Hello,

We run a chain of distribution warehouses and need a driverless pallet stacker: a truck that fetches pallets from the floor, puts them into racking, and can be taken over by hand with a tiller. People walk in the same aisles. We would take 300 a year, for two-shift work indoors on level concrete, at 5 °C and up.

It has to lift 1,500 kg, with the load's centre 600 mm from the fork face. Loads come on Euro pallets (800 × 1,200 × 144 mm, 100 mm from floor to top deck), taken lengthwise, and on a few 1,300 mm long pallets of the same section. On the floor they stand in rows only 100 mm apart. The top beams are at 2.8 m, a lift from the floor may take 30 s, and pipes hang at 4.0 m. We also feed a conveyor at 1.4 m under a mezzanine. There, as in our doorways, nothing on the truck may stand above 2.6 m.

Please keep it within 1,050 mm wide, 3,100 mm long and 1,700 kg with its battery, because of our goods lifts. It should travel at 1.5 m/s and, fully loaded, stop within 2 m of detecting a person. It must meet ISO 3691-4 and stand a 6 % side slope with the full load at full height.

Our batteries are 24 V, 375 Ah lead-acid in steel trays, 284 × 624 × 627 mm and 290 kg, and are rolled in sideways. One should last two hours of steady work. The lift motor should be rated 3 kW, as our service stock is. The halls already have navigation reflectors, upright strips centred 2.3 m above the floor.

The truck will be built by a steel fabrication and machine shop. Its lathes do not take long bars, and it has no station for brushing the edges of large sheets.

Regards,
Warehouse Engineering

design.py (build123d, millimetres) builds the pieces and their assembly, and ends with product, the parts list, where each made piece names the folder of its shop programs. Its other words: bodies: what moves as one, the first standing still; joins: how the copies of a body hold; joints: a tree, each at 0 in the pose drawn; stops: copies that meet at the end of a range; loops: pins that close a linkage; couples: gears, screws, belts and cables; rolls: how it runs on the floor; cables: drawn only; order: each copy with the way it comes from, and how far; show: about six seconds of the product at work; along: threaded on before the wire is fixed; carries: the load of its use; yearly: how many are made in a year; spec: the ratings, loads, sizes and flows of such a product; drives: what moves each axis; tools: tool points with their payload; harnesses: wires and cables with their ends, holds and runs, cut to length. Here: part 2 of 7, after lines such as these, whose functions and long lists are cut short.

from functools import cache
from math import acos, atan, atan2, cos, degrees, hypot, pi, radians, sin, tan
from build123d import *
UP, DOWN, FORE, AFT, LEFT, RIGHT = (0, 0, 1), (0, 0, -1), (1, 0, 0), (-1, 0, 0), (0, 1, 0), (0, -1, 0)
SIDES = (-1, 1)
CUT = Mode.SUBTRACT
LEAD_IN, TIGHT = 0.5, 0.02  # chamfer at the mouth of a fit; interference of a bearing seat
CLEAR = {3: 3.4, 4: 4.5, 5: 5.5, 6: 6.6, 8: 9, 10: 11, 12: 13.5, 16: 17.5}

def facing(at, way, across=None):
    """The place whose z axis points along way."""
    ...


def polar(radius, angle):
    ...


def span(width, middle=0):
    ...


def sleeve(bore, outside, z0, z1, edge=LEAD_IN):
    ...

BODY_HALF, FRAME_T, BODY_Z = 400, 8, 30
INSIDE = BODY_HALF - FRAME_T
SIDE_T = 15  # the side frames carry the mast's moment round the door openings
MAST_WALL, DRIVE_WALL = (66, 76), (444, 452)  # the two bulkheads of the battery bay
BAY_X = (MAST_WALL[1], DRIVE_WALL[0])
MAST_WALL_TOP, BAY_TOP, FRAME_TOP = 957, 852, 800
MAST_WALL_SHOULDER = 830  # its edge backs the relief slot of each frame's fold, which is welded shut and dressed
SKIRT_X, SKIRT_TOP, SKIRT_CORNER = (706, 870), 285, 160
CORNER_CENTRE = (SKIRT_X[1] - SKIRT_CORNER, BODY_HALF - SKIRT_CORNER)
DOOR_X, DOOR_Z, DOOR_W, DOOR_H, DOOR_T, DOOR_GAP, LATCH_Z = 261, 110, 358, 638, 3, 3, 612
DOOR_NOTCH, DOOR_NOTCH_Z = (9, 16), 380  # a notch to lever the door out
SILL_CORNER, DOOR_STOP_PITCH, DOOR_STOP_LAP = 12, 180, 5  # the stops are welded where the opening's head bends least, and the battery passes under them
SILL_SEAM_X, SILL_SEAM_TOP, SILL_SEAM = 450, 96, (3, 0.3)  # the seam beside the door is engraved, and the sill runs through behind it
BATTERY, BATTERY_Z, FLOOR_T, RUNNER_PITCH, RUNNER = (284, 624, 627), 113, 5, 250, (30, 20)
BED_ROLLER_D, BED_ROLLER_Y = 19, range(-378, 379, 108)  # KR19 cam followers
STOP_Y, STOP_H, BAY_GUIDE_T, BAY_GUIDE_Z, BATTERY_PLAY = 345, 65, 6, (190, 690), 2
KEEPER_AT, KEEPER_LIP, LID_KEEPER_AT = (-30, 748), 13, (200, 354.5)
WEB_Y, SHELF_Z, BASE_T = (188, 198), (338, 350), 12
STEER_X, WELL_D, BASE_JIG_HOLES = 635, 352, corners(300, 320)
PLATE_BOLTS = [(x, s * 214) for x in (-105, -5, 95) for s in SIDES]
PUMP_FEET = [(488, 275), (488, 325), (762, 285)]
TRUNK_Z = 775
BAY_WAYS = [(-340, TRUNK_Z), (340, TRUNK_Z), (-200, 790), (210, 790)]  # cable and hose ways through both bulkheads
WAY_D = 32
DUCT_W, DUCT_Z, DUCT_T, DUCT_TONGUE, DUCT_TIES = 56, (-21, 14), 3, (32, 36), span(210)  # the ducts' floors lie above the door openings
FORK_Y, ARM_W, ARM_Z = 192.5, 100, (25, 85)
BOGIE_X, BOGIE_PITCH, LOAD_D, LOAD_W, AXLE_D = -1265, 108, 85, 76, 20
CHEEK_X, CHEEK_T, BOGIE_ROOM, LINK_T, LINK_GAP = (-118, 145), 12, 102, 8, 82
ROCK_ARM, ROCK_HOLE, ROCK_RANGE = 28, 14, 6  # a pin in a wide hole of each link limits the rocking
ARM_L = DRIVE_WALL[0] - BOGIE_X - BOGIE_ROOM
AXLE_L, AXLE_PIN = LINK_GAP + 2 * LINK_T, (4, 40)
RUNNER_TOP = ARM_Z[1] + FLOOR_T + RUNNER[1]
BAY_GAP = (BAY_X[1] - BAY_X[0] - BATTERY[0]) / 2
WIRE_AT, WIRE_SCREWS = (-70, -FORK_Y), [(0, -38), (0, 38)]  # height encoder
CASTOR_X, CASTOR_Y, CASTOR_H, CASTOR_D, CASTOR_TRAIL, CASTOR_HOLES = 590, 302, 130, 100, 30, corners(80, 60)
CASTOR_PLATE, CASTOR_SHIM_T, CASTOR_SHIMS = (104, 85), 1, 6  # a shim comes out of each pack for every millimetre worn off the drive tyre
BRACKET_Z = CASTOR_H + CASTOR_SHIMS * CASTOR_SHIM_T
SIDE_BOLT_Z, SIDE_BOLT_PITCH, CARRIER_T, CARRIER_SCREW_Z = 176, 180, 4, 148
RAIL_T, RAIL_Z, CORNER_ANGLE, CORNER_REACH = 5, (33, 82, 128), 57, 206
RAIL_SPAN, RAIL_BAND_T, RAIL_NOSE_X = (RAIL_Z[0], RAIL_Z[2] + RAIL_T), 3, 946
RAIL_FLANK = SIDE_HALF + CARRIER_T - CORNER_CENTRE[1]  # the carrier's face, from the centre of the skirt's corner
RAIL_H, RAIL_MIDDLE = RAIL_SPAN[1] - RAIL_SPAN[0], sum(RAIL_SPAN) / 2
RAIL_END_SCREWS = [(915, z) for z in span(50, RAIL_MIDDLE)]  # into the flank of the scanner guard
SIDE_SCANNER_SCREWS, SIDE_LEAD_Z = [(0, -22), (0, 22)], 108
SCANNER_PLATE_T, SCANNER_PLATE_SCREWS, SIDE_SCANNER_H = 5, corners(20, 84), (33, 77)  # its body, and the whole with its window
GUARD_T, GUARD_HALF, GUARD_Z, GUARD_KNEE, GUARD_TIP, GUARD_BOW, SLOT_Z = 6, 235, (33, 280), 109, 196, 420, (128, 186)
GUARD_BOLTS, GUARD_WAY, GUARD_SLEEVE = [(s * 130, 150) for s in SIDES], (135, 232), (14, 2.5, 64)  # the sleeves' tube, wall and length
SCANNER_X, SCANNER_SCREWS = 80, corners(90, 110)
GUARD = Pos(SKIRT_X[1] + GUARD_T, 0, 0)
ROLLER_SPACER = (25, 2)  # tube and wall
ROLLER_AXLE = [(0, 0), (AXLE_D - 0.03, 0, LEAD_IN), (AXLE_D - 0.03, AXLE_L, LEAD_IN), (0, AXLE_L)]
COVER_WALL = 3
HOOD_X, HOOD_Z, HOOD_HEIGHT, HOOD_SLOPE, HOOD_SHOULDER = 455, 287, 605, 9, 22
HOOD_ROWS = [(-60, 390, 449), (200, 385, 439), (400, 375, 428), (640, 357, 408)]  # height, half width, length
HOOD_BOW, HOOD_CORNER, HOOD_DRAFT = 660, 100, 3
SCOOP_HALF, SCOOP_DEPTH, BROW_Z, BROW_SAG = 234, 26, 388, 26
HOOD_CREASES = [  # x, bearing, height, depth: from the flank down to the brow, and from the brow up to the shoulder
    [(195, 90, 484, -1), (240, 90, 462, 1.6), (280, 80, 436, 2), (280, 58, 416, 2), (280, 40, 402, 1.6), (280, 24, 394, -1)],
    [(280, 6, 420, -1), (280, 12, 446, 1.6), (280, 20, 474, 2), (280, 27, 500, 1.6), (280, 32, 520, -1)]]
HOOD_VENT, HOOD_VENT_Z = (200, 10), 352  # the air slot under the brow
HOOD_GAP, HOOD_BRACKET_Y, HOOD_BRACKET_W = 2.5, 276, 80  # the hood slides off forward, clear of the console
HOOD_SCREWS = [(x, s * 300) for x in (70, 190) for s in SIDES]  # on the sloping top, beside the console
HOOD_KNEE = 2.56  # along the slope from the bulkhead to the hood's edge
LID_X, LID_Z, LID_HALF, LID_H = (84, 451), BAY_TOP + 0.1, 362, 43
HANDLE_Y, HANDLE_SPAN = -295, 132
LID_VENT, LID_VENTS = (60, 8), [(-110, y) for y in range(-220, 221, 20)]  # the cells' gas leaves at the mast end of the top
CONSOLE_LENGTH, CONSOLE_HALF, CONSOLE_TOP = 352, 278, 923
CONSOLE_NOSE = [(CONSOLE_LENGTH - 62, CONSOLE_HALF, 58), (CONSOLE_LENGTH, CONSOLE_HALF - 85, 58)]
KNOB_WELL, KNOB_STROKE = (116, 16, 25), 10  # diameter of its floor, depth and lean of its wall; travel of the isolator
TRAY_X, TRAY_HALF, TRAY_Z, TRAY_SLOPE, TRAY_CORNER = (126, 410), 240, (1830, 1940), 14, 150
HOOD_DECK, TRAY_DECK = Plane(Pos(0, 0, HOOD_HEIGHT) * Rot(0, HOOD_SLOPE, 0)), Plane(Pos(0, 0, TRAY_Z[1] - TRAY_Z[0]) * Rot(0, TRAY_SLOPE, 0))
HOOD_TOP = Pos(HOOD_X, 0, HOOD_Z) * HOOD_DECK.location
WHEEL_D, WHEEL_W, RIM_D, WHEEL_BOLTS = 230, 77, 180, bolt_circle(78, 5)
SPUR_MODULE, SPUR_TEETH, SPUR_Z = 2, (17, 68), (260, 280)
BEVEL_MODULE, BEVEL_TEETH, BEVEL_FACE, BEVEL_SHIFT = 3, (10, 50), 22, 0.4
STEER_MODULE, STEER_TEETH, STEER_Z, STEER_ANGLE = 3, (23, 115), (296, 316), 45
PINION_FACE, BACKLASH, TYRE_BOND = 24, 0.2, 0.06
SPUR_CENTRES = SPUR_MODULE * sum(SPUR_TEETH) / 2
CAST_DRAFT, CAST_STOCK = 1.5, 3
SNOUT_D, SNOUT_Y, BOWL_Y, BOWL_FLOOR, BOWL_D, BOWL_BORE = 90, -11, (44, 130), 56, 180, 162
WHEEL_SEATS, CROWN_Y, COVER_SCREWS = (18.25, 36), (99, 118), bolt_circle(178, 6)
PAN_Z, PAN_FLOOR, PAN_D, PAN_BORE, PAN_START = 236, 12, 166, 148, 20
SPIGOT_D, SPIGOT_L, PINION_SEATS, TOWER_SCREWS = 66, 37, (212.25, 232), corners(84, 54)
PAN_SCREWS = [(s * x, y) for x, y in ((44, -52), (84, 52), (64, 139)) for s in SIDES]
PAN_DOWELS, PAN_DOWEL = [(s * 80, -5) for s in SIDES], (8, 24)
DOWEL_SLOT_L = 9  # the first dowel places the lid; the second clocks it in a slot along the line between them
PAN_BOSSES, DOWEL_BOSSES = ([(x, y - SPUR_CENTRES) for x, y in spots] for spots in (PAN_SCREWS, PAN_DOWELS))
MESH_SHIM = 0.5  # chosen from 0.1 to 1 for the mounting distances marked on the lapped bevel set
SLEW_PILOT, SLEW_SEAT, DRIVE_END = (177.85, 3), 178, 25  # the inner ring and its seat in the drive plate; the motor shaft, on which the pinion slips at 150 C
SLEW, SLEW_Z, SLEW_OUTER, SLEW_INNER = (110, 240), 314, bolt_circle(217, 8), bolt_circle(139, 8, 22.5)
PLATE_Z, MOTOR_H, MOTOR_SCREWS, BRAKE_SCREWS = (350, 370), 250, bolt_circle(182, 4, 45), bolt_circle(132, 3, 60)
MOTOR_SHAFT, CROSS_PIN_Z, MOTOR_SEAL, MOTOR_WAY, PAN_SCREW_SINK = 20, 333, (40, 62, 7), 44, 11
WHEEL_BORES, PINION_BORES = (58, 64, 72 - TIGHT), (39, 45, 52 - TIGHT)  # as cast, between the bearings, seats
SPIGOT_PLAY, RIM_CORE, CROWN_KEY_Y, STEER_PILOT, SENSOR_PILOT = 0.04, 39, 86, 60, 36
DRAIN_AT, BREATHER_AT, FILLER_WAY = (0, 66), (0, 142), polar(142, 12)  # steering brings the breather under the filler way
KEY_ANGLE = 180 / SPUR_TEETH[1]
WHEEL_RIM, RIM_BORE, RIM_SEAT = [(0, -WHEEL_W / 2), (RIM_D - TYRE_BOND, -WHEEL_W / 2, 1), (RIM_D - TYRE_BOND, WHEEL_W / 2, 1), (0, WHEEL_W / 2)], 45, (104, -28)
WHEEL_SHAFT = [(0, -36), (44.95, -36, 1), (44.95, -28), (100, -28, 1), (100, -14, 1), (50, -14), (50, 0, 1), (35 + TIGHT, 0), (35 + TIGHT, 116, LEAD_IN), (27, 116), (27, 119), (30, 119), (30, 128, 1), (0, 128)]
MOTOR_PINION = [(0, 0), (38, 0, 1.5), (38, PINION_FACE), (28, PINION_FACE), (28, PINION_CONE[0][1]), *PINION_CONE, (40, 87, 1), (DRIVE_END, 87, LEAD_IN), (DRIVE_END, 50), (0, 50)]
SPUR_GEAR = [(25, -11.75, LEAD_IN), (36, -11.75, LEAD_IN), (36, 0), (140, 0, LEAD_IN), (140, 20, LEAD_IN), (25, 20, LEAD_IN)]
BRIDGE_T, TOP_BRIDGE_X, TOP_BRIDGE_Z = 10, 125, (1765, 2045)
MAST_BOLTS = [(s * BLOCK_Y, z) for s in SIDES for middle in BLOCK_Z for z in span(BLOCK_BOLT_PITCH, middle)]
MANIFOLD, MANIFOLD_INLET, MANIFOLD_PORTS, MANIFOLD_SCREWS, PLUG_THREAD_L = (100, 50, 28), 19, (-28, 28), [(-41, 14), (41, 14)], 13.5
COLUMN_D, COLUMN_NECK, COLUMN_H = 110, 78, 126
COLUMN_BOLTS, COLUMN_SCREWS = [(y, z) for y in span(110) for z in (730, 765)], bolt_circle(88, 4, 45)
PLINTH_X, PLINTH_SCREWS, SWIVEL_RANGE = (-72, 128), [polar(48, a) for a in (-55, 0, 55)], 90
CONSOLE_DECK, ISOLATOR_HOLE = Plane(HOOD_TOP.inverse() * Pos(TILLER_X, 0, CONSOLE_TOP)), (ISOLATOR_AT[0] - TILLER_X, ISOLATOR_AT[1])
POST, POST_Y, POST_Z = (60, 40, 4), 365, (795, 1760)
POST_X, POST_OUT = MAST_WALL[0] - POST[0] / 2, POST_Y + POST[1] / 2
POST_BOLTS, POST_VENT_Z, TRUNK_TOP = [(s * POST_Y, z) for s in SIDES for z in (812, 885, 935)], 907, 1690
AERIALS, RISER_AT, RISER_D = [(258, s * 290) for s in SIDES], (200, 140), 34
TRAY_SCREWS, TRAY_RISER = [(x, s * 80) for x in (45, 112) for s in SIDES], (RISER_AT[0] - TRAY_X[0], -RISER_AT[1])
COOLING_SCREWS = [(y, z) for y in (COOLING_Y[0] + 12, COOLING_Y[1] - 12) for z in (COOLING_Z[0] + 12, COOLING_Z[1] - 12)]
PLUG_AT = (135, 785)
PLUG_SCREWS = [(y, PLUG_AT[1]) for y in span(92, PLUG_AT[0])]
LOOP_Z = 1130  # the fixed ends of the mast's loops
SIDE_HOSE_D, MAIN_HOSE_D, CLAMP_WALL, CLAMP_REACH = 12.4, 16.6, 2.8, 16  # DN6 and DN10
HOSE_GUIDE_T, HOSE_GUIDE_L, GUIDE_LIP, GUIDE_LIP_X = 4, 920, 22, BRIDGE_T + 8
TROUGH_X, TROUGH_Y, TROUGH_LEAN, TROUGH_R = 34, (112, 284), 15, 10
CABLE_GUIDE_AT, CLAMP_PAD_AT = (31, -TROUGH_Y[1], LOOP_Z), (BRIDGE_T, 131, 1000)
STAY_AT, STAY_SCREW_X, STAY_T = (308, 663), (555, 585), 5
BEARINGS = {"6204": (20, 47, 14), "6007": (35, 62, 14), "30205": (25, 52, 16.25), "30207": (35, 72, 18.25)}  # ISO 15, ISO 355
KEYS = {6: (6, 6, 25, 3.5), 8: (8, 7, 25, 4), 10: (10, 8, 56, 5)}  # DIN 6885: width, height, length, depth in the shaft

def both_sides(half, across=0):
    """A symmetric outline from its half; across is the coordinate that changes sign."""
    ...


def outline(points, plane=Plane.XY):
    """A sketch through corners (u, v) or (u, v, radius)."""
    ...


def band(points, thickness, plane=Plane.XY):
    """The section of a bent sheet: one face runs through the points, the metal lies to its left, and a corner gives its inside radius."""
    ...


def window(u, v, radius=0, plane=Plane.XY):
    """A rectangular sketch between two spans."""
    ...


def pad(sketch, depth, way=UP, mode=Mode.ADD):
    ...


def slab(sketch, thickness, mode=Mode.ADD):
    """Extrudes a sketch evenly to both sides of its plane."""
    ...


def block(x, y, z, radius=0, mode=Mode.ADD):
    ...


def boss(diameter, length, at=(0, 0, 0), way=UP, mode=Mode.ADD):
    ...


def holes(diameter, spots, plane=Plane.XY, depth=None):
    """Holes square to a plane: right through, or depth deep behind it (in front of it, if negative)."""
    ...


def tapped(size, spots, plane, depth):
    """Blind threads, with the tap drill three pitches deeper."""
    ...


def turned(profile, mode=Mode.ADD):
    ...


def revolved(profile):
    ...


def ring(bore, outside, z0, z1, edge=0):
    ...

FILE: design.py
# ---------------------------------------------------------------- chassis


def make_support_arm():
    with BuildPart() as arm:
        block((0, ARM_L), span(ARM_W), (ARM_Z[0] - ARM_Z[1], 0))
        tapped(5, [(WIRE_AT[0] - BOGIE_X - BOGIE_ROOM, y) for _, y in WIRE_SCREWS], Plane.XY, 10)
    return arm.part


def make_arm_cheek():
    nose, heel, top = *CHEEK_X, ARM_Z[1] - LOAD_D / 2
    with BuildPart() as cheek:
        slab(outline([(nose, -12, 3), (-30, -27, 40), (heel - 14, -27, 6), (heel, -14, 6), (heel, top, 6), (nose, top, 3)], Plane.XZ), CHEEK_T)
        holes(AXLE_D, [(0, 0)], Plane.XZ)
        holes(8, [(ROCK_ARM, 0)], Plane.XZ)
    return cheek.part


def make_arm_nose():
    with BuildPart() as nose:
        block((-15, 0), span(ARM_W), (-10, 30))
    return nose.part


def make_mast_bulkhead():
    notch = span(ARM_W + 1, FORK_Y)
    half = [(notch[0], BODY_Z), (notch[0], ARM_Z[1]), (notch[1], ARM_Z[1]), (notch[1], BODY_Z), (INSIDE, BODY_Z), (INSIDE, MAST_WALL_SHOULDER), (POST_OUT, BAY_TOP), (POST_OUT, MAST_WALL_TOP, 5)]
    with BuildPart() as wall:
        pad(outline(both_sides(half), Plane.YZ), MAST_WALL[1] - MAST_WALL[0], FORE)
        holes(CLEAR[12], MAST_BOLTS, Plane.YZ)
        holes(CLEAR[10], POST_BOLTS, Plane.YZ)
        holes(WAY_D, [(s * POST_Y, TRUNK_Z) for s in SIDES] + BAY_WAYS[2:], Plane.YZ)
        holes(6, [(BAY_WAYS[3][0] + u, BAY_WAYS[3][1] + v) for u, v in MANIFOLD_SCREWS], Plane.YZ)
        holes(4, clip_holes("mast bulkhead"), Plane.YZ)
        holes(5, clamp_holes("mast bulkhead"), Plane.YZ)
    return wall.part


def make_drive_bulkhead():
    """Its top fills the open end of the lid, and keeps the cells' gas from the contactor and the pump motor."""
    half = [(INSIDE, BODY_Z), (INSIDE, FRAME_TOP), (LID_HALF, BAY_TOP - 6), (LID_HALF, BAY_TOP), (LID_HALF - 6, BAY_TOP), (LID_HALF - 11, BAY_TOP + LID_H - 5, 28)]
    with BuildPart() as wall:
        pad(outline(both_sides(half), Plane.YZ), DRIVE_WALL[1] - DRIVE_WALL[0], FORE)
        holes(WAY_D, BAY_WAYS, Plane.YZ)
        slab(window(span(72, PLUG_AT[0]), span(34, PLUG_AT[1]), 4, Plane.YZ), 40, CUT)
        holes(8, [*COLUMN_BOLTS, STAY_AT], Plane.YZ)
        holes(6, COOLING_SCREWS, Plane.YZ)
        holes(5, [p for name in ("Main fuse", "Converter") for p in unit_holes(name)] + PLUG_SCREWS, Plane.YZ)
        holes(4, clip_holes("drive bulkhead"), Plane.YZ)
        holes(3, board_holes("Distribution board"), Plane.YZ)
    return wall.part


@cache
def frame_blank():
    """The side of the battery bay, its top folded in toward the lid."""
    edge = [(1, BODY_Z), (SKIRT_X[0], BODY_Z), (SKIRT_X[0], SKIRT_TOP), (556, 316, 70), (528, 775, 60), (510, FRAME_TOP), (70, FRAME_TOP), (70, 836, 4), (1, 836, 4)]
    wide, top = DOOR_W / 2 + DOOR_GAP, DOOR_Z + DOOR_H + DOOR_GAP
    with BuildPart() as frame:
        pad(outline(edge, Plane.XZ), SIDE_T, LEFT)
        pad(band([(28, FRAME_TOP + 55), (0, FRAME_TOP + 15, SIDE_T), (0, FRAME_TOP)], SIDE_T, Plane.YZ.offset(BAY_X[0])), 510 - BAY_X[0], FORE)
        fold = Plane((0, 0, FRAME_TOP + 15), FORE, (0, -40, 28))
        slab(outline([(510, 8), (520, 8), (520, 60), (440, 60)], fold), 2 * SIDE_T + 2, CUT)
        slab(outline([(DOOR_X + u, z, r) for u, z, r in both_sides([(wide, DOOR_Z, SILL_CORNER), (wide, top, 23)])], Plane.XZ), 40, CUT)
        slab(window(span(2 * DOOR_NOTCH[0], DOOR_X + wide), span(DOOR_NOTCH[1], DOOR_NOTCH_Z), 5, Plane.XZ), 40, CUT)
        holes(CLEAR[16], [(x, SIDE_BOLT_Z) for x in span(SIDE_BOLT_PITCH, CASTOR_X)], Plane.XZ)
        holes(CLEAR[8], [(CASTOR_X, SIDE_BOLT_Z)], Plane.XZ)
        holes(6, [(x, CARRIER_SCREW_Z) for x in span(SIDE_BOLT_PITCH, CASTOR_X)], Plane.XZ)
    return frame.part


@cache
def make_right_frame():
    width, depth = SILL_SEAM
    with BuildPart() as frame:
        add(frame_blank())
        block(span(width, SILL_SEAM_X), (0, depth), (BODY_Z, SILL_SEAM_TOP), mode=CUT)
    return frame.part


def make_left_frame():
    with BuildPart() as frame:
        mirror(make_right_frame(), Plane.XZ)
    return frame.part


def make_skirt():
    """Own origin: between the centres of its rolled corners."""
    back, half = SKIRT_X[0] - CORNER_CENTRE[0], BODY_HALF
    with BuildPart() as skirt:
        pad(band(both_sides([(back, -half), (SKIRT_CORNER, -half, SKIRT_CORNER - FRAME_T)], 1), FRAME_T, Plane.XY.offset(BODY_Z)), SKIRT_TOP - BODY_Z)
        holes(8, GUARD_BOLTS, Plane.YZ)
        holes(24, [GUARD_WAY], Plane.YZ)
        for s in SIDES:
            boss(16, 200, (0, s * CORNER_CENTRE[1], SIDE_LEAD_Z), (*polar(1, s * CORNER_ANGLE), 0), CUT)
    return skirt.part


def make_base_plate():
    """Own origin: the steering axis. Open beside the webs, where the castors swing"""
    back, front, wing = DRIVE_WALL[1] - STEER_X, SKIRT_X[1] - FRAME_T - STEER_X, SKIRT_X[0] + 2 - STEER_X
    with BuildPart() as plate:
        pad(outline(both_sides([(0, 80), (back, 80), (back, WEB_Y[1]), (wing, WEB_Y[1], 8), (wing, INSIDE), (front, INSIDE, SKIRT_CORNER - FRAME_T + 1)], 1)), BASE_T)
        holes(WELL_D, [(0, 0)])
        holes(CLEAR[6], BASE_JIG_HOLES)
    return plate.part


def make_drive_web():
    length, height = SKIRT_X[1] - FRAME_T - DRIVE_WALL[1], SHELF_Z[0] - BODY_Z - BASE_T
    with BuildPart() as web:
        slab(outline([(0, 0), (length, 0), (length, height - 62), (length - 60, height - 62, 10), (length - 80, height), (0, height)], Plane.XZ), WEB_Y[1] - WEB_Y[0])
        holes(90, [(length / 2 - 20, height - 110)], Plane.XZ)
    return web.part


def make_drive_shelf():
    x0, y0 = DRIVE_WALL[1], WEB_Y[0]
    with BuildPart() as shelf:
        slab(outline([(0, 0), (330, 0, 5), (330, 120, 10), (285, 162, 10), (0, 162)]), SHELF_Z[1] - SHELF_Z[0])
        holes(12, [(STEER_X + x - x0, y - y0) for x, y in PLATE_BOLTS if y > 0])
        holes(8, [(x - x0, y - y0) for x, y in PUMP_FEET])
    return shelf.part


def make_battery_floor():
    with BuildPart() as floor:
        block(span(BAY_X[1] - BAY_X[0]), span(2 * INSIDE), (0, FLOOR_T))
        holes(40, [(0, 0)])  # drain
    return floor.part


def make_battery_runner():
    with BuildPart() as runner:
        block(span(RUNNER[0]), span(2 * INSIDE), span(RUNNER[1]))
        holes(8, [(0, s * STOP_Y) for s in SIDES])
        holes(8, [(y, BATTERY_Z - BED_ROLLER_D / 2 - RUNNER_TOP + RUNNER[1] / 2) for y in BED_ROLLER_Y], Plane.YZ)
    return runner.part


def make_bed_roller_stud():
    with BuildPart() as pin:
        turned([(0, -20), (8, -20, 0.6), (8, 0), (15, 0), (15, 1.5), (10, 1.5), (10, 10.7), (15, 10.7), (15, 12.2), (0, 12.2)])
        hexagon(4, 8.2, 12.2, CUT)
    return pin.part


def make_bed_roller():
    return revolved([(10.1, 1.6), (15.2, 1.6), (15.2, 0.6), (BED_ROLLER_D, 0.6, 0.3), (BED_ROLLER_D, 11.6, 0.3), (15.2, 11.6), (15.2, 10.6), (10.1, 10.6)])


def make_battery_stop():
    """An angle across both runners, at each end of the tray"""
    with BuildPart() as stop:
        slab(band([(0.5, STOP_H), (0.5, 0, 9), (52, 0)], BAY_GUIDE_T, Plane.YZ), RUNNER_PITCH + RUNNER[0])
        holes(CLEAR[8], [(x, STOP_Y - BATTERY[1] / 2) for x in span(RUNNER_PITCH)])
    return stop.part


def bay_ledge(reach, half):
    with BuildPart() as ledge:
        pad(outline(both_sides([(0, half), (reach - 20, half, 5), (reach, half - 60, 20)], 1)), BAY_GUIDE_T)
    return ledge.part


def make_battery_guide():
    """Leads the tray in and keeps it upright in a hard stop"""
    return bay_ledge(BAY_GAP - BATTERY_PLAY, BATTERY[1] / 2)


def make_battery_keeper():
    """Reaches over the tray's rim, so that it cannot hop its stops"""
    return bay_ledge(BAY_GAP + KEEPER_LIP, 100)


def make_cable_duct():
    """Carries cables over the battery. Its walls end short of the grommets, and its floor is welded to both bulkheads"""
    length, (reach, tongue) = BAY_X[1] - BAY_X[0], DUCT_TONGUE
    with BuildPart() as duct:
        slab(band(both_sides([(-DUCT_W / 2, DUCT_Z[1]), (-DUCT_W / 2, DUCT_Z[0], 3)]), DUCT_T, Plane.YZ), length - 2 * reach)
        block(span(length), span(tongue), (DUCT_Z[0], DUCT_Z[0] + DUCT_T))
        holes(4, [(x, 0) for x in DUCT_TIES], Plane.XZ)
    return duct.part


def make_lid_keeper():
    """Stands on a bearer, just inside the lid's rim"""
    with BuildPart() as keeper:
        slab(outline(both_sides([(60, 0), (60, 14, 5)]), Plane.XZ), 4)
    return keeper.part


def loop_guide(x, lean, radius):
    """Own origin: the hold on its web. A leg of a mast loop lies in its corner, screened from the inner mast"""
    along, aside = polar(1, lean)
    lip, wall = (GUIDE_LIP_X - x) / along, (MAST_WALL[0] - x - HOSE_GUIDE_T * aside) / along
    with BuildPart() as guide:
        pad(band([(lip + GUIDE_LIP * aside, -GUIDE_LIP * along), (lip, 0, radius), (wall, 0)], HOSE_GUIDE_T, Plane.XY.offset(20)), HOSE_GUIDE_L, DOWN)
        block((wall - 9, wall), span(20), (MAST_WALL_TOP - LOOP_Z, 20), mode=CUT)
    return guide.part


def make_hose_guide():
    """Its web leans, so that the hose's own spring keeps the loop in the round corner, clear of the manifold"""
    with BuildPart() as guide:
        add(loop_guide(TROUGH_X, TROUGH_LEAN, TROUGH_R))
        holes(5, [(CLAMP_REACH, 0)], Plane.XZ)
    return guide.part


def make_hose_fence():
    """With the hose guide it makes the trough in which the loop rolls. Its lip holds the rising leg, and ends below that leg's clamp"""
    with BuildPart() as fence:
        mirror(loop_guide(TROUGH_X, TROUGH_LEAN, TROUGH_R), Plane.XZ)
        block((-30, -4), span(60), (CLAMP_PAD_AT[2] - 40 - LOOP_Z, 20), mode=CUT)
    return fence.part


def make_clamp_pad():
    """Stands the moving end of the hose loop off the inner bridge, in the plane of the trough"""
    with BuildPart() as plate:
        block((-6, CLAMP_REACH + 14), span(28), (0, BRIDGE_T), 3)
        holes(5, [(CLAMP_REACH, 0)])
    return plate.part


def make_cable_guide():
    with BuildPart() as guide:
        mirror(loop_guide(CABLE_GUIDE_AT[0], 0, HOSE_GUIDE_T), Plane.XZ)
        holes(4, [(0, 0)], Plane.XZ)
    return guide.part


def make_lid_bearer():
    with BuildPart() as bearer:
        slab(outline([(0, 0), (25, 0), (25, 4), (4, 4), (4, 25), (0, 25)], Plane.YZ), BAY_X[1] - BAY_X[0])
    return bearer.part


def make_hood_bracket():
    """Own origin: its knee. Carries the rim of the console and, beside it, the top of the hood"""
    with BuildPart() as bracket:
        slab(band([polar(215, -HOOD_SLOPE), (0, 0, 8), (0, -70)], 6, Plane.XZ), HOOD_BRACKET_W)
        holes(6, [(x + HOOD_KNEE, s * (y - HOOD_BRACKET_Y)) for x, y in HOOD_SCREWS if y > 0 for s in SIDES], Plane(Rot(0, HOOD_SLOPE, 0)))
    return bracket.part


def make_door_stop():
    with BuildPart() as stop:
        block(span(24), (0, 50), (-FRAME_T, 0), 3)
    return stop.part


def make_battery_door():
    with BuildPart() as door:
        pad(outline(both_sides([(DOOR_W / 2, 0, SILL_CORNER - 2), (DOOR_W / 2, DOOR_H, 20)])), DOOR_T)
        holes(CLEAR[8], [(0, LATCH_Z)])
    return door.part


def make_door_tongue():
    """Hooks behind the sill of the door opening"""
    with BuildPart() as tongue:
        block(span(140), (-8, 30), (-DOOR_T, 0), 3)
    return tongue.part


def make_latch_head():
    with BuildPart() as head:
        turned([(0, -14), (8, -14, 0.6), (8, 0), (26, 0), (24, 7, 2), (0, 7)])
        block(span(3), span(14), (3, 7), mode=CUT)
    return head.part


def make_latch_tongue():
    with BuildPart() as tongue:
        block(span(22), (-12, 50), (-6, 0), 8)
        holes(8, [(0, 0)])
    return tongue.part


# ---------------------------------------------------------------- passive wheels


def make_bogie_link():
    with BuildPart() as link:
        with BuildSketch():
            SlotCenterToCenter(BOGIE_PITCH, 44)
        extrude(amount=LINK_T)
        holes(AXLE_D, [(x, 0) for x in (0, *span(BOGIE_PITCH))])
        holes(ROCK_HOLE, [(ROCK_ARM, 0)])
        holes(AXLE_PIN[0], [(x, LINK_T / 2) for x in span(BOGIE_PITCH)], Plane.XZ)
    return link.part


def make_bogie_pin():
    return revolved(headed_pin(AXLE_D, ARM_W + 2 * CHEEK_T))


def make_roller_axle():
    """Lies in the bores of both links; the spring pins only keep it there."""
    with BuildPart() as axle:
        turned(ROLLER_AXLE)
        holes(AXLE_PIN[0], [(0, z) for z in span(LINK_GAP + LINK_T, AXLE_L / 2)], Plane.XZ)
    return axle.part


def make_roller_spacer():
    """Stands between the inner rings of a roller's bearings"""
    outside, wall = ROLLER_SPACER
    return ring(outside - 2 * wall, outside, *span(LOAD_W - 2 * BEARINGS["6204"][2]))


def make_load_roller():
    end, seat = LOAD_W / 2, LOAD_W / 2 - BEARINGS["6204"][2]
    return revolved(both_sides([(41, seat), (47 - TIGHT, seat), (47 - TIGHT, end), (LOAD_D, end, 3)], 1))


def make_castor_bracket():
    """Own origin: the outer corner of its bend, against the side frame"""
    with BuildPart() as bracket:
        slab(band([(-140, 0), (0, 0, 16), (0, 80)], 10, Plane.YZ), 230)
        holes(CLEAR[16], [(x, SIDE_BOLT_Z - BRACKET_Z) for x in span(SIDE_BOLT_PITCH)], Plane.XZ)
        holes(8, [(0, SIDE_BOLT_Z - BRACKET_Z)], Plane.XZ)
        holes(CLEAR[10], [(x, y + CASTOR_Y - INSIDE) for x, y in CASTOR_HOLES])
    return bracket.part


def make_castor_shim():
    with BuildPart() as shim:
        block(*map(span, CASTOR_PLATE), (0, CASTOR_SHIM_T), 10)
        holes(CLEAR[10], CASTOR_HOLES)
    return shim.part


def make_castor_plate():
    with BuildPart() as plate:
        block(*map(span, CASTOR_PLATE), (-10, 0), 10)
        boss(70, 14, way=DOWN)
        holes(10, CASTOR_HOLES)
    return plate.part


def make_castor_fork():
    axle = (-CASTOR_TRAIL, CASTOR_D / 2 - CASTOR_H)
    with BuildPart() as fork:
        slab(outline([(26, -20), (-28, -20), (axle[0] - 16, axle[1] - 16, 10), (axle[0] + 12, axle[1] - 16, 10)], Plane.XZ), 64)
        block(span(200), span(52), (-CASTOR_H, -22), mode=CUT)
        boss(84, 8, (0, 0, -14), DOWN)
        boss(15, 70, (axle[0], -35, axle[1]), LEFT)
    return fork.part


def make_castor_wheel():
    return revolved(both_sides([(15.1, 25.8), (30, 25.8), (34, 22), (70, 22), (74, 25), (CASTOR_D, 25, 4)], 1))


# ---------------------------------------------------------------- side rails and scanner guard


def make_rail_carrier():
    with BuildPart() as carrier:
        slab(window(span(232), (RAIL_Z[0] - SIDE_BOLT_Z, 40), 8, Plane.XZ), CARRIER_T)
        holes(CLEAR[16], [(x, 0) for x in span(SIDE_BOLT_PITCH)], Plane.XZ)
        holes(CLEAR[8], [(0, 0)], Plane.XZ)
        holes(CLEAR[6], [(x, CARRIER_SCREW_Z - SIDE_BOLT_Z) for x in span(SIDE_BOLT_PITCH)], Plane.XZ)
    return carrier.part


def rail_end_y():
    """Where the rails meet their end plate, from the centre of the skirt's corner."""
    return GUARD_HALF + CARRIER_T - CORNER_CENTRE[1]


def make_rail_band():
    """Own origin: the centre of the skirt's corner. The web of the three rails from the carrier to the end plate; turned over, it serves the other side"""
    outside = SKIRT_CORNER + CARRIER_T
    with BuildPart() as web:
        slab(band([(outside, rail_end_y()), (outside, RAIL_FLANK, outside - RAIL_BAND_T), (SKIRT_X[0] - CORNER_CENTRE[0], RAIL_FLANK)], RAIL_BAND_T), RAIL_H)
        for s in SIDES:
            boss(24, 200, (0, 0, s * (SIDE_LEAD_Z - RAIL_MIDDLE)), (*polar(1, CORNER_ANGLE), 0), CUT)
    return web.part


def make_rail_end():
    """Own origin: the nose of the rails. Ties their front ends to the scanner guard."""
    face = Plane((-RAIL_NOSE_X, 0, -RAIL_MIDDLE), FORE, RIGHT)
    with BuildPart() as plate:
        slab(window((SKIRT_X[1] + CARRIER_T - RAIL_BAND_T, RAIL_NOSE_X), RAIL_SPAN, 1, face), CARRIER_T)
        holes(CLEAR[6], RAIL_END_SCREWS, face)
    return plate.part


def rail_outline():
    """Own origin: the centre of the skirt's corner."""
    inner, nose, end = SKIRT_CORNER + CARRIER_T, RAIL_NOSE_X - CORNER_CENTRE[0], rail_end_y()
    return outline([(-232, RAIL_FLANK), (inner, RAIL_FLANK, inner), (inner, end), (nose, end), (nose, end + 14, 10), (168, 180, 25), (102, 218, 25), (-110, 192), (-232, inner + 14, 6)])


def make_side_rail():
    seat = Plane(Rot(0, 0, CORNER_ANGLE) * Pos(CORNER_REACH, 0, 0))
    with BuildPart() as rail:
        slab(rail_outline(), RAIL_T)
        holes(10, SIDE_SCANNER_SCREWS, seat)
        holes(CLEAR[5], SCANNER_PLATE_SCREWS, seat)
    return rail.part


def make_scanner_plate():
    """Hangs a side scanner under the top rail."""
    with BuildPart() as plate:
        block(span(38), span(102), (-SCANNER_PLATE_T, 0), 6)
        holes(CLEAR[5], SIDE_SCANNER_SCREWS)
        holes(5, SCANNER_PLATE_SCREWS)
    return plate.part


def make_middle_rail():
    with BuildPart() as rail:
        slab(rail_outline(), RAIL_T)
        slab(window((CORNER_REACH - 31, 300), span(64), 3, Plane(Rot(0, 0, CORNER_ANGLE))), RAIL_T, CUT)
    return rail.part


def guard_line(inset=0):
    knee = GUARD_KNEE - 0.71 * inset
    return both_sides([(0, inset - GUARD_HALF), (knee, inset - GUARD_HALF, 50), (GUARD_TIP - 1.07 * inset, 0, GUARD_BOW)], 1)


def guard_hoop(z, notch_angle, notch_z):
    """The scanner looks out between the two hoops; their notches free its window and its display."""
    centre = GUARD_TIP - (GUARD_BOW + GUARD_T) * hypot(1, (GUARD_TIP - GUARD_KNEE) / GUARD_HALF)
    with BuildPart() as hoop:
        pad(band(guard_line(), GUARD_T, Plane.XY.offset(z[0])), z[1] - z[0])
        block((62, GUARD_TIP), span(600), SLOT_Z, mode=CUT)
        pad(outline([(0, 0), polar(600, -notch_angle), polar(600, notch_angle)], Plane((centre, 0, notch_z[0]))), notch_z[1] - notch_z[0], UP, CUT)
    return hoop.part


def make_guard_band():
    return guard_hoop((SLOT_Z[0], GUARD_Z[1]), 5, (238, GUARD_Z[1]))


def make_guard_bumper():
    with BuildPart() as bumper:
        add(guard_hoop((GUARD_Z[0], SLOT_Z[0]), 7, (92, SLOT_Z[0])))
        holes(6, [(x - GUARD.position.X, z) for x, z in RAIL_END_SCREWS], Plane.XZ)
    return bumper.part


def make_guard_sleeve():
    """Brings a bolt's head forward to the slot, just behind the scanner's field."""
    outside, wall, length = GUARD_SLEEVE
    return ring(outside - 2 * wall, outside, 0, length)


def make_guard_back():
    with BuildPart() as back:
        pad(window(span(2 * GUARD_HALF), GUARD_Z, 0, Plane.YZ), GUARD_T, AFT)
        holes(CLEAR[8], GUARD_BOLTS, Plane.YZ)
        holes(WAY_D, [GUARD_WAY], Plane.YZ)
    return back.part


def make_guard_roof():
    with BuildPart() as roof:
        pad(outline(guard_line(GUARD_T + 0.2)), GUARD_T, DOWN)
        holes(CLEAR[6], [(SCANNER_X + x, y) for x, y in SCANNER_SCREWS])
    return roof.part


def make_front_scanner():
    """Hangs head down from z = 0."""
    with BuildPart() as scanner:
        pad(outline(both_sides([(-74, 78, 6), (74, 78, 45)], 1)), 70, DOWN)
        block((-74, -54), span(156), (-185, -70), 6)
        pad(outline(both_sides([(-60, 62), (72, 62, 60)], 1), Plane.XY.offset(-185)), 8)
        boss(14, 12, (-20, 78, GUARD_WAY[1] + GUARD_T - GUARD_Z[1]), LEFT)
        holes(6, SCANNER_SCREWS, Plane.XY, 12)
    return scanner.part


def make_front_scanner_window():
    return revolved([(0, -177), (104, -177), (104, -160), (84, -82), (100, -70), (0, -70)])


def make_side_scanner():
    with BuildPart() as scanner:
        block(span(60), span(60), (-SIDE_SCANNER_H[0], 0), 8)
        holes(5, SIDE_SCANNER_SCREWS, Plane.XY, 10)
    return scanner.part


def make_side_scanner_window():
    body, whole = SIDE_SCANNER_H
    return revolved([(0, -whole), (46, -whole, 4), (56, -body), (0, -body)])


# ---------------------------------------------------------------- thermoformed covers


def hood_plan(z, half, length, inset):
    """A level section of the hood: drafted flanks, round corners and a bowed nose."""
    bow, corner, back = HOOD_BOW - inset, HOOD_CORNER - inset, -60
    flank = Vector(polar(1, 90 - HOOD_DRAFT))
    centre = Vector(length - HOOD_BOW, 0)
    turn = 90 - HOOD_DRAFT - degrees(acos(((Vector(0, half) - centre).dot(flank) - HOOD_CORNER) / (bow - corner)))
    knee = centre + Vector(polar(bow - corner, turn))
    start, middle, end = (knee + Vector(polar(corner, a)) for a in (90 - HOOD_DRAFT, 55, turn))
    tail = Vector(back, start.Y + (start.X - back) * tan(radians(HOOD_DRAFT)))
    with BuildSketch(Plane.XY.offset(z)) as plan:
        with BuildLine():
            for s in SIDES:
                Line((tail.X, s * tail.Y), (start.X, s * start.Y))
                ThreePointArc(*[(p.X, s * p.Y) for p in (start, middle, end)])
            ThreePointArc((end.X, -end.Y), (length - inset, 0), end)
            Line(tail, (tail.X, -tail.Y))
        make_face()
    return plan.sketch


def hood_scoop(inset):
    """The room that the scoop under the brow takes out of the nose."""
    with BuildPart() as scoop:
        for x, flare in ((320, -12), (470, 18)):
            half, top = SCOOP_HALF + flare + inset, BROW_Z + flare + inset
            corner = top + inset * 2 * BROW_SAG / SCOOP_HALF
            with BuildSketch(Plane.YZ.offset(x)):
                with BuildLine():
                    Polyline((-half, corner), (-half, -100), (half, -100), (half, corner))
                    ThreePointArc((half, corner), (0, top - BROW_SAG), (-half, corner))
                make_face()
                fillet(vertices().group_by(Axis.Y)[-1], 14 + inset)
        loft()
        loft([hood_plan(z, half + 60, length - SCOOP_DEPTH, inset) for z, half, length in HOOD_ROWS], mode=CUT)
    return scoop.part


def creases(part, edges):
    """Those of the edges at which two faces meet at an angle."""
    def angle(edge):
        a, b = [f.normal_at(edge @ 0.5) for f in part.faces() if any(edge.is_same(e) for e in f.edges())]
        return a.get_angle(b)
    return [e for e in edges if angle(e) > 20]


@cache
def hood_crease(number):
    """The line of the tool that leaves a crease."""
    with BuildPart() as plain:
        loft([hood_plan(*row, 0) for row in HOOD_ROWS])
    spots = []
    for x, bearing, z, depth in HOOD_CREASES[number]:
        ray = Axis((x, 250, z), (*polar(1, bearing), 0))
        on, normal = max(plain.part.find_intersection_points(ray), key=lambda hit: hit[0].Y)
        spots.append(on + normal * (9 - depth))
    return Edge.make_spline(spots)


@cache
def hood_body(inset):
    """The hood as a solid, running on past its open back and bottom."""
    with BuildPart() as body:
        loft([hood_plan(*row, inset) for row in HOOD_ROWS])
        split(bisect_by=HOOD_DECK.offset(-inset), keep=Keep.BOTTOM)
        fillet(faces().sort_by(Axis.Z)[-1].edges().sort_by(Axis.X)[1:], HOOD_SHOULDER - inset)
        add(hood_scoop(inset), mode=CUT)
        sharp = creases(body.part, [e for e in edges() if e.center().X > 300 and e.center().Z > 0])
        floor, lip = sorted(Wire.combine(sharp), key=lambda w: w.center().X)
        lip_edges = [e for e in sharp if lip.distance_to(e @ 0.5) < 0.01]
        fillet([e for e in sharp if e not in lip_edges], 5 + inset)
        fillet([e for e in edges() if lip.distance_to(e @ 0.5) < 0.01], 9 - inset)
        for path in [side for crease in map(hood_crease, range(len(HOOD_CREASES))) for side in (crease, crease.mirror(Plane.XZ))]:
            with BuildSketch(Plane(path @ 0, z_dir=path % 0)):
                Circle(9 + inset)
            sweep(path=path, mode=CUT)
    return body.part


def hood_notch(plane=Plane.XY):
    """Runs round the console, and is open to the back."""
    with BuildSketch(plane) as notch:
        add(outline(both_sides([(-40, CONSOLE_HALF, 20), *CONSOLE_NOSE], 1)))
        offset(amount=HOOD_GAP)
    return notch.sketch


def make_hood():
    with BuildPart() as hood:
        add(hood_body(0))
        block((0, 500), span(900), (0, 700), mode=Mode.INTERSECT)
        add(hood_body(COVER_WALL), mode=CUT)
        slab(hood_notch(HOOD_DECK), 20, CUT)
        holes(8, HOOD_SCREWS, HOOD_DECK.offset(1), 10)
        with BuildSketch(Plane.YZ), Locations((0, HOOD_VENT_Z)):
            SlotOverall(*HOOD_VENT)
        extrude(amount=500, mode=CUT)
    return hood.part


def tub(plan, lean, top, edge, inset):
    """A formed shape as a solid: walls that lean in from a plan at z = 0 up to a top plane, with a round edge."""
    with BuildPart() as body:
        for z in (-8, top.origin.Z + 12):
            with BuildSketch(Plane.XY.offset(z)):
                add(outline(plan))
                offset(amount=-z * tan(radians(lean)) - inset / cos(radians(lean)))
        loft(ruled=True)
        split(bisect_by=top.offset(-inset), keep=Keep.BOTTOM)
        fillet(faces().filter_by(top).sort_by(Axis.Z)[-1].edges(), edge - inset)
    return body.part


def lid_body(inset):
    half = (LID_X[1] - LID_X[0]) / 2
    return tub(both_sides([(-half, LID_HALF, 50), (half + 120, LID_HALF, 50)], 1), 8, Plane.XY.offset(LID_H), 32, inset)

def make_battery_lid():
    """Open toward the hood, whose line it carries on. It lifts off its keepers and has no hinge"""
    with BuildPart() as lid:
        add(lid_body(0))
        block((-400, (LID_X[1] - LID_X[0]) / 2), span(900), (0, 100), mode=Mode.INTERSECT)
        add(lid_body(COVER_WALL), mode=CUT)
        holes(CLEAR[6], [(x, HANDLE_Y) for x in span(HANDLE_SPAN, -25)])
        with BuildSketch(Plane.XY.offset(LID_H)):
            with Locations(*LID_VENTS):
                SlotOverall(*LID_VENT)
        extrude(amount=-COVER_WALL, mode=CUT)
    return lid.part


def make_lid_handle():
    with BuildPart() as handle:
        slab(band(both_sides([(HANDLE_SPAN / 2 + 7, 0), (HANDLE_SPAN / 2 + 7, 40, 8)]), 13, Plane.XZ), 20)
        holes(6, [(x, 0) for x in span(HANDLE_SPAN)], Plane.XY, -12)
    return handle.part


def console_body(inset):
    """Stands in the hood's slope, with a level top and a well under the isolator's knob."""
    plan, (floor, depth, lean) = both_sides([(2, CONSOLE_HALF, 58), *CONSOLE_NOSE], 1), KNOB_WELL
    foot, deck = floor / 2 + inset * tan(radians(45 - lean / 2)), CONSOLE_DECK.location * Pos(*ISOLATOR_HOLE)
    with BuildPart() as body:
        add(tub(plan, 22, Plane(HOOD_TOP.inverse() * Pos(HOOD_X + CONSOLE_LENGTH, 0, CONSOLE_TOP)), 9, inset))
        section = [(0, -depth - inset), (foot, -depth - inset, 5 + inset), (foot + (depth + inset + 1) * tan(radians(lean)), 1), (0, 1)]
        revolve(outline(section, Plane(deck * Plane.XZ.location)), Axis(deck), mode=CUT)
    return body.part


def make_console():
    with BuildPart() as console:
        add(console_body(0))
        split(bisect_by=Plane.XY.offset(0.1 - COVER_WALL))
        add(console_body(COVER_WALL), mode=CUT)
        holes(COLUMN_NECK + 2, [(0, 0)], CONSOLE_DECK)
        holes(16, [ISOLATOR_HOLE], CONSOLE_DECK)
        holes(CLEAR[5], PLINTH_SCREWS, CONSOLE_DECK)
    return console.part


def tray_body(inset):
    """Upside down, its rim on z = 0."""
    length, floor = TRAY_X[1] - TRAY_X[0], Plane(TRAY_DECK.location * Pos(-70, 0, 0))
    return tub(both_sides([(-70, TRAY_HALF, 40), (length, TRAY_HALF, TRAY_CORNER)], 1), 3, floor, 10, inset)


def make_sensor_tray():
    with BuildPart() as tray:
        add(tray_body(0))
        block((0, 400), span(600), (0, 200), mode=Mode.INTERSECT)
        add(tray_body(COVER_WALL), mode=CUT)
        holes(CLEAR[6], TRAY_SCREWS, TRAY_DECK)
        holes(RISER_D, [TRAY_RISER], TRAY_DECK)
    return tray.part


# ---------------------------------------------------------------- drive unit


def flank(module, teeth, shift=0, below=0):
    """One involute flank from root to tip, as (radius, degrees off the middle of the tooth)."""
    pressure, pitch = radians(20), module * teeth / 2
    base, root, tip = pitch * cos(pressure), pitch + (shift - 1.25) * module - below, pitch + (shift + 1) * module
    half = (module * (pi / 2 + 2 * shift * tan(pressure)) - BACKLASH) / (2 * pitch) + tan(pressure) - pressure
    radii = [max(base, root) + (tip - max(base, root)) * k for k in (0, 0.15, 0.4, 0.7, 1)]
    curve = [(r, degrees(half - tan(acos(base / r)) + acos(base / r))) for r in radii]
    return (root, curve[0][1]), curve


def gear_outline(module, teeth):
    (root, wide), curve = flank(module, teeth)
    with BuildSketch() as gear:
        with BuildLine():
            for middle in (360 * k / teeth for k in range(teeth)):
                for s in SIDES:
                    Spline(*[polar(r, middle + s * a) for r, a in curve])
                    if curve[0][0] > root:
                        Line(polar(root, middle + s * wide), polar(curve[0][0], middle + s * wide))
                CenterArc((0, 0), curve[-1][0], middle - curve[-1][1], 2 * curve[-1][1])
                CenterArc((0, 0), root, middle + wide, 360 / teeth - 2 * wide)
        make_face()
    return gear.sketch


def cut_teeth(module, teeth, z0, z1):
    """Replaces the rim of a turned blank by teeth."""
    with BuildPart() as rim:
        pad(Pos(0, 0, z0) * gear_outline(module, teeth), z1 - z0)
        holes(module * (teeth - 2.8), [(0, 0)])
    turned(sleeve(module * (teeth - 2.7), module * (teeth + 3), z0, z1, 0), CUT)
    add(rim.part)


def keyway(bore, width, depth):
    """DIN 6885 keyway through a hub, toward +x."""
    block((0, bore / 2 + depth), span(width), span(400), mode=CUT)


def key_seat(shaft, key, z, angle=0):
    width, _, length, depth = key
    with BuildSketch(Plane(Rot(0, 0, angle) * facing((shaft / 2 - depth, 0, z), FORE))) as seat:
        SlotOverall(length, width, rotation=90)
    extrude(seat.sketch, 2 * depth, mode=CUT)


def bevel_teeth(teeth, mate, shift):
    """Straight bevel teeth about z, the apex of their cones at the origin."""
    cone, radius = atan2(teeth, mate), BEVEL_MODULE * teeth / 2
    distance = radius / sin(cone)
    (root, wide), curve = flank(BEVEL_MODULE, teeth / cos(cone), shift, 0.6)
    with BuildPart() as tooth:
        for size in (1, 1 - BEVEL_FACE / distance):
            spot = lambda r, a: (Vector(polar(r, a)) - Vector(radius / cos(cone), 0)) * size
            with BuildSketch(Plane(Rot(0, degrees(cone), 0)).offset(distance * size)):
                with BuildLine():
                    for s in SIDES:
                        Spline(*[spot(r, s * a) for r, a in curve])
                    Line(spot(*curve[-1]), spot(curve[-1][0], -curve[-1][1]))
                    Polyline(*[spot(r, a) for r, a in both_sides([curve[0], (root - 0.2, wide)], 1)])
                make_face()
        loft()
    with PolarLocations(0, teeth):
        add(tooth.part)


def make_crown_wheel():
    """Its long hub takes two keys and bears on the inner wheel bearing through a shim."""
    hub, front, back = (y - SPUR_CENTRES for y in (WHEEL_SEATS[1] + BEARINGS["30207"][2] + MESH_SHIM, *CROWN_Y))
    with BuildPart() as crown:
        turned([(35, hub, LEAD_IN), (56, hub, 4), (56, front), (104, front), (149.6, 20.1), (149.6, 28, 1), (56, 28), (56, back), (35, back, LEAD_IN)])
        block(span(35 + 2 * 3.3), span(KEYS[10][0]), (hub, back), mode=CUT)
        bevel_teeth(BEVEL_TEETH[1], BEVEL_TEETH[0], -BEVEL_SHIFT)
    return crown.part


def make_bevel_pinion():
    shoulder, end = PINION_SEATS[0] - BEARINGS["30205"][2] - MESH_SHIM - WHEEL_D / 2, SPUR_Z[1] - 2 - WHEEL_D / 2
    with BuildPart() as pinion:
        turned([(0, 52), (17.1, 52), (25.7, 78), (32, 78), (32, shoulder), (25 + TIGHT, shoulder), (25 + TIGHT, end, LEAD_IN), (20, end), (20, end + 12, 1), (0, end + 12)])
        key_seat(25, KEYS[8], end - 14, KEY_ANGLE)
        bevel_teeth(*BEVEL_TEETH, BEVEL_SHIFT)
    return pinion.part


def drafted(diameter, spots, top, bottom):
    """Round cast shapes that narrow downward from the parting."""
    with Locations(*[(x, y, bottom) for x, y in spots]):
        Cone(diameter / 2 - (top - bottom) * tan(radians(CAST_DRAFT)), diameter / 2, top - bottom, align=(Align.CENTER, Align.CENTER, Align.MIN))


def bearing_seats(bores, z0, low, high, z1):
    """Two seats back to back, with a shoulder between them."""
    _, shoulder, seat = bores
    mouth = seat + 2 * LEAD_IN
    turned([(0, z0), (mouth, z0), (seat, z0 + LEAD_IN), (seat, low), (shoulder, low), (shoulder, high), (seat, high), (seat, z1 - LEAD_IN), (mouth, z1), (0, z1)], CUT)


def bevel_housing_blank():
    """z runs along the axle and the tower points to -y; it parts at the cover face."""
    parting, tower = BOWL_Y[1] + CAST_STOCK, PAN_Z - WHEEL_D / 2 + CAST_STOCK + 2
    with BuildPart() as casting:
        drafted(BOWL_D, [(0, 0)], parting, BOWL_Y[0])
        drafted(20, [p for p in COVER_SCREWS if p[1] > -1], parting, BOWL_Y[0])
        extrude(window(span(118), (-tower, -30), 6, Plane.XY.offset(parting)), BOWL_Y[0] - parting, taper=CAST_DRAFT)
        revolve(outline([(0, SNOUT_Y - CAST_STOCK), (SNOUT_D / 2, SNOUT_Y - CAST_STOCK), (46.5, BOWL_Y[0] - 6), (52, BOWL_Y[0]), (0, BOWL_Y[0])], Plane.XZ))
    return casting.part


def bevel_housing_core():
    with BuildPart() as core:
        drafted(BOWL_BORE, [(0, 0)], BOWL_Y[1] + CAST_STOCK, BOWL_FLOOR)
        fillet(edges().group_by(Axis.Z)[0], 5)
        drafted(WHEEL_BORES[0], [(0, 0)], BOWL_FLOOR, SNOUT_Y - CAST_STOCK)
    return core.part


def make_bevel_housing():
    tower = PAN_Z - WHEEL_D / 2
    top = Plane((0, -tower, SPUR_CENTRES), FORE, RIGHT)
    with BuildPart() as housing:
        add(bevel_housing_blank())
        add(bevel_housing_core(), mode=CUT)
        block(span(300), (-tower, 150), (SNOUT_Y, BOWL_Y[1]), mode=Mode.INTERSECT)
        bearing_seats(WHEEL_BORES, SNOUT_Y, *WHEEL_SEATS, BOWL_FLOOR)
        holes(SPIGOT_D, [(0, 0)], top, SPIGOT_L + 14)
        tapped(10, TOWER_SCREWS, top, 18)
        tapped(6, COVER_SCREWS, Plane.XY.offset(BOWL_Y[1]), 12)
    return housing.part


def drafted_pan(width, bottom):
    parting, length = STEER_Z[0] - PAN_Z + CAST_STOCK, SPUR_CENTRES - PAN_START
    with BuildPart() as pan:
        for z in (bottom, parting):
            with BuildSketch(Plane((0, -length / 2, z))):
                SlotCenterToCenter(length, width - 2 * (parting - z) * tan(radians(CAST_DRAFT)), rotation=90)
        loft(ruled=True)
    return pan.part


def spur_housing_blank():
    """Own origin: the pinion shaft, at the face that sits on the bevel housing; it parts at the rim."""
    with BuildPart() as casting:
        drafted(22, PAN_BOSSES + DOWEL_BOSSES, STEER_Z[0] - PAN_Z + CAST_STOCK, 2)
        add(drafted_pan(PAN_D, 2))
        drafted(140, [(0, 0)], 2, -CAST_STOCK)
        drafted(SPIGOT_D + 2 * CAST_STOCK + 2, [(0, 0)], 0, -SPIGOT_L - CAST_STOCK)
    return casting.part


def spur_housing_core():
    with BuildPart() as core:
        add(drafted_pan(PAN_BORE, PAN_FLOOR))
        fillet(edges().group_by(Axis.Z)[0], 4)
        drafted(PINION_BORES[0], [(0, 0)], PAN_FLOOR, -SPIGOT_L - CAST_STOCK)
    return core.part


def make_spur_housing():
    rim, (low, high) = STEER_Z[0] - PAN_Z, (z - PAN_Z for z in PINION_SEATS)
    with BuildPart() as housing:
        add(spur_housing_blank())
        add(spur_housing_core(), mode=CUT)
        block(span(400), span(400), (-SPIGOT_L, rim), mode=Mode.INTERSECT)
        spigot = SPIGOT_D - SPIGOT_PLAY
        turned([(spigot - 2 * LEAD_IN, -SPIGOT_L), (150, -SPIGOT_L), (150, 0), (spigot, 0), (spigot, LEAD_IN - SPIGOT_L)], CUT)
        bearing_seats(PINION_BORES, -SPIGOT_L, low, high, PAN_FLOOR)
        holes(CLEAR[10], TOWER_SCREWS)
        holes(20, TOWER_SCREWS, Plane.XY.offset(PAN_FLOOR), 1)
        holes(8, PAN_BOSSES, Plane.XY.offset(rim), 18)
        holes(6.8, PAN_BOSSES)
        holes(PAN_DOWEL[0], DOWEL_BOSSES, Plane.XY.offset(rim), PAN_DOWEL[1] / 2)
        holes(PAN_DOWEL[0] - 0.2, DOWEL_BOSSES)
    return housing.part


def cover_outline():
    with BuildSketch() as cover:
        Circle(BOWL_D / 2)
        with Locations(*COVER_SCREWS):
            Circle(10)
            Circle(CLEAR[6] / 2, mode=CUT)
    return cover.sketch


def make_gear_cover():
    with BuildPart() as cover:
        pad(cover_outline(), 6)
        holes(10, [DRAIN_AT])
    return cover.part


def make_cover_gasket():
    with BuildPart() as gasket:
        pad(cover_outline(), 1)
        holes(BOWL_BORE, [(0, 0)])
    return gasket.part


def make_wheel_shaft():
    with BuildPart() as shaft:
        turned(WHEEL_SHAFT)
        holes(10, WHEEL_BOLTS)
        for angle in (0, 180):
            key_seat(35, KEYS[10], CROWN_KEY_Y, angle)
    return shaft.part


def wheel_rim_blank():
    """Parts at its open side."""
    with BuildPart() as casting:
        drafted(RIM_D + 2 * CAST_STOCK + 2, [(0, 0)], WHEEL_W / 2 + CAST_STOCK, -WHEEL_W / 2 - CAST_STOCK)
    return casting.part


def wheel_rim_core():
    with BuildPart() as core:
        drafted(RIM_D - 20, [(0, 0)], WHEEL_W / 2 + CAST_STOCK, RIM_SEAT[1] + CAST_STOCK)
        fillet(edges().group_by(Axis.Z)[0], 6)
        drafted(RIM_CORE, [(0, 0)], RIM_SEAT[1] + CAST_STOCK, -WHEEL_W / 2 - CAST_STOCK)
    return core.part


def make_wheel_rim():
    with BuildPart() as rim:
        turned(WHEEL_RIM)
        add(wheel_rim_core(), mode=CUT)
        holes(RIM_SEAT[0], [(0, 0)], Plane.XY.offset(RIM_SEAT[1]), -WHEEL_W)
        holes(RIM_BORE, [(0, 0)])
        holes(CLEAR[10], WHEEL_BOLTS)
    return rim.part


def make_drive_tyre():
    return revolved(both_sides([(RIM_D, WHEEL_W / 2), (WHEEL_D, WHEEL_W / 2, 5)], 1))


def make_motor_pinion():
    with BuildPart() as pinion:
        turned(MOTOR_PINION)
        cut_teeth(SPUR_MODULE, SPUR_TEETH[0], 0, PINION_FACE)
        turned(MOTOR_PINION, Mode.INTERSECT)
        holes(8, [(0, CROSS_PIN_Z - SPUR_Z[0] + 2)], Plane.YZ)
    return pinion.part


def make_spur_gear():
    with BuildPart() as gear:
        turned(SPUR_GEAR)
        keyway(25, 8, 3.3)
        cut_teeth(SPUR_MODULE, SPUR_TEETH[1], 0, SPUR_Z[1] - SPUR_Z[0])
    return gear.part


def dowel_slot():
    with BuildSketch() as slot, Locations(PAN_DOWELS[1]):
        SlotOverall(DOWEL_SLOT_L, PAN_DOWEL[0])
    return slot.sketch


def make_steering_gear():
    """Also the lid of the gearbox and the seat of the slewing ring."""
    thick = STEER_Z[1] - STEER_Z[0]
    top, seat = Plane.XY.offset(thick), Plane.XY.offset(SLEW_Z - STEER_Z[0])
    with BuildPart() as gear:
        pad(gear_outline(STEER_MODULE, STEER_TEETH[1]), thick)
        holes(SLEW[1] + 0.1, [(0, 0)], top, STEER_Z[1] - SLEW_Z)
        holes(MOTOR_SEAL[1], [(0, 0)], seat, MOTOR_SEAL[2])
        holes(MOTOR_WAY, [(0, 0)])
        holes(10, [BREATHER_AT])
        holes(CLEAR[8], PAN_SCREWS)
        holes(PAN_DOWEL[0], PAN_DOWELS[:1])
        pad(dowel_slot(), thick, UP, CUT)
        holes(15, PAN_SCREWS, top, PAN_SCREW_SINK)
        tapped(8, SLEW_OUTER, seat, 10)
    return gear.part


def make_breather():
    with BuildPart() as breather:
        turned([(3, -10), (10, -10, LEAD_IN), (10, 7), (13, 7), (13, 13, 1), (0, 13), (0, 0), (3, 0)])
        hexagon(14, 0, 6)
    return breather.part


def make_slewing_outer_ring():
    with BuildPart() as race:
        turned(sleeve(178, SLEW[1], 0, 32))
        holes(CLEAR[8], SLEW_OUTER)
        holes(15, SLEW_OUTER, Plane.XY.offset(32), 10)
    return race.part


def make_slewing_inner_ring():
    with BuildPart() as race:
        turned(sleeve(SLEW[0], SLEW_PILOT[0], 4, PLATE_Z[0] + SLEW_PILOT[1] - SLEW_Z))
        holes(8, SLEW_INNER)
    return race.part
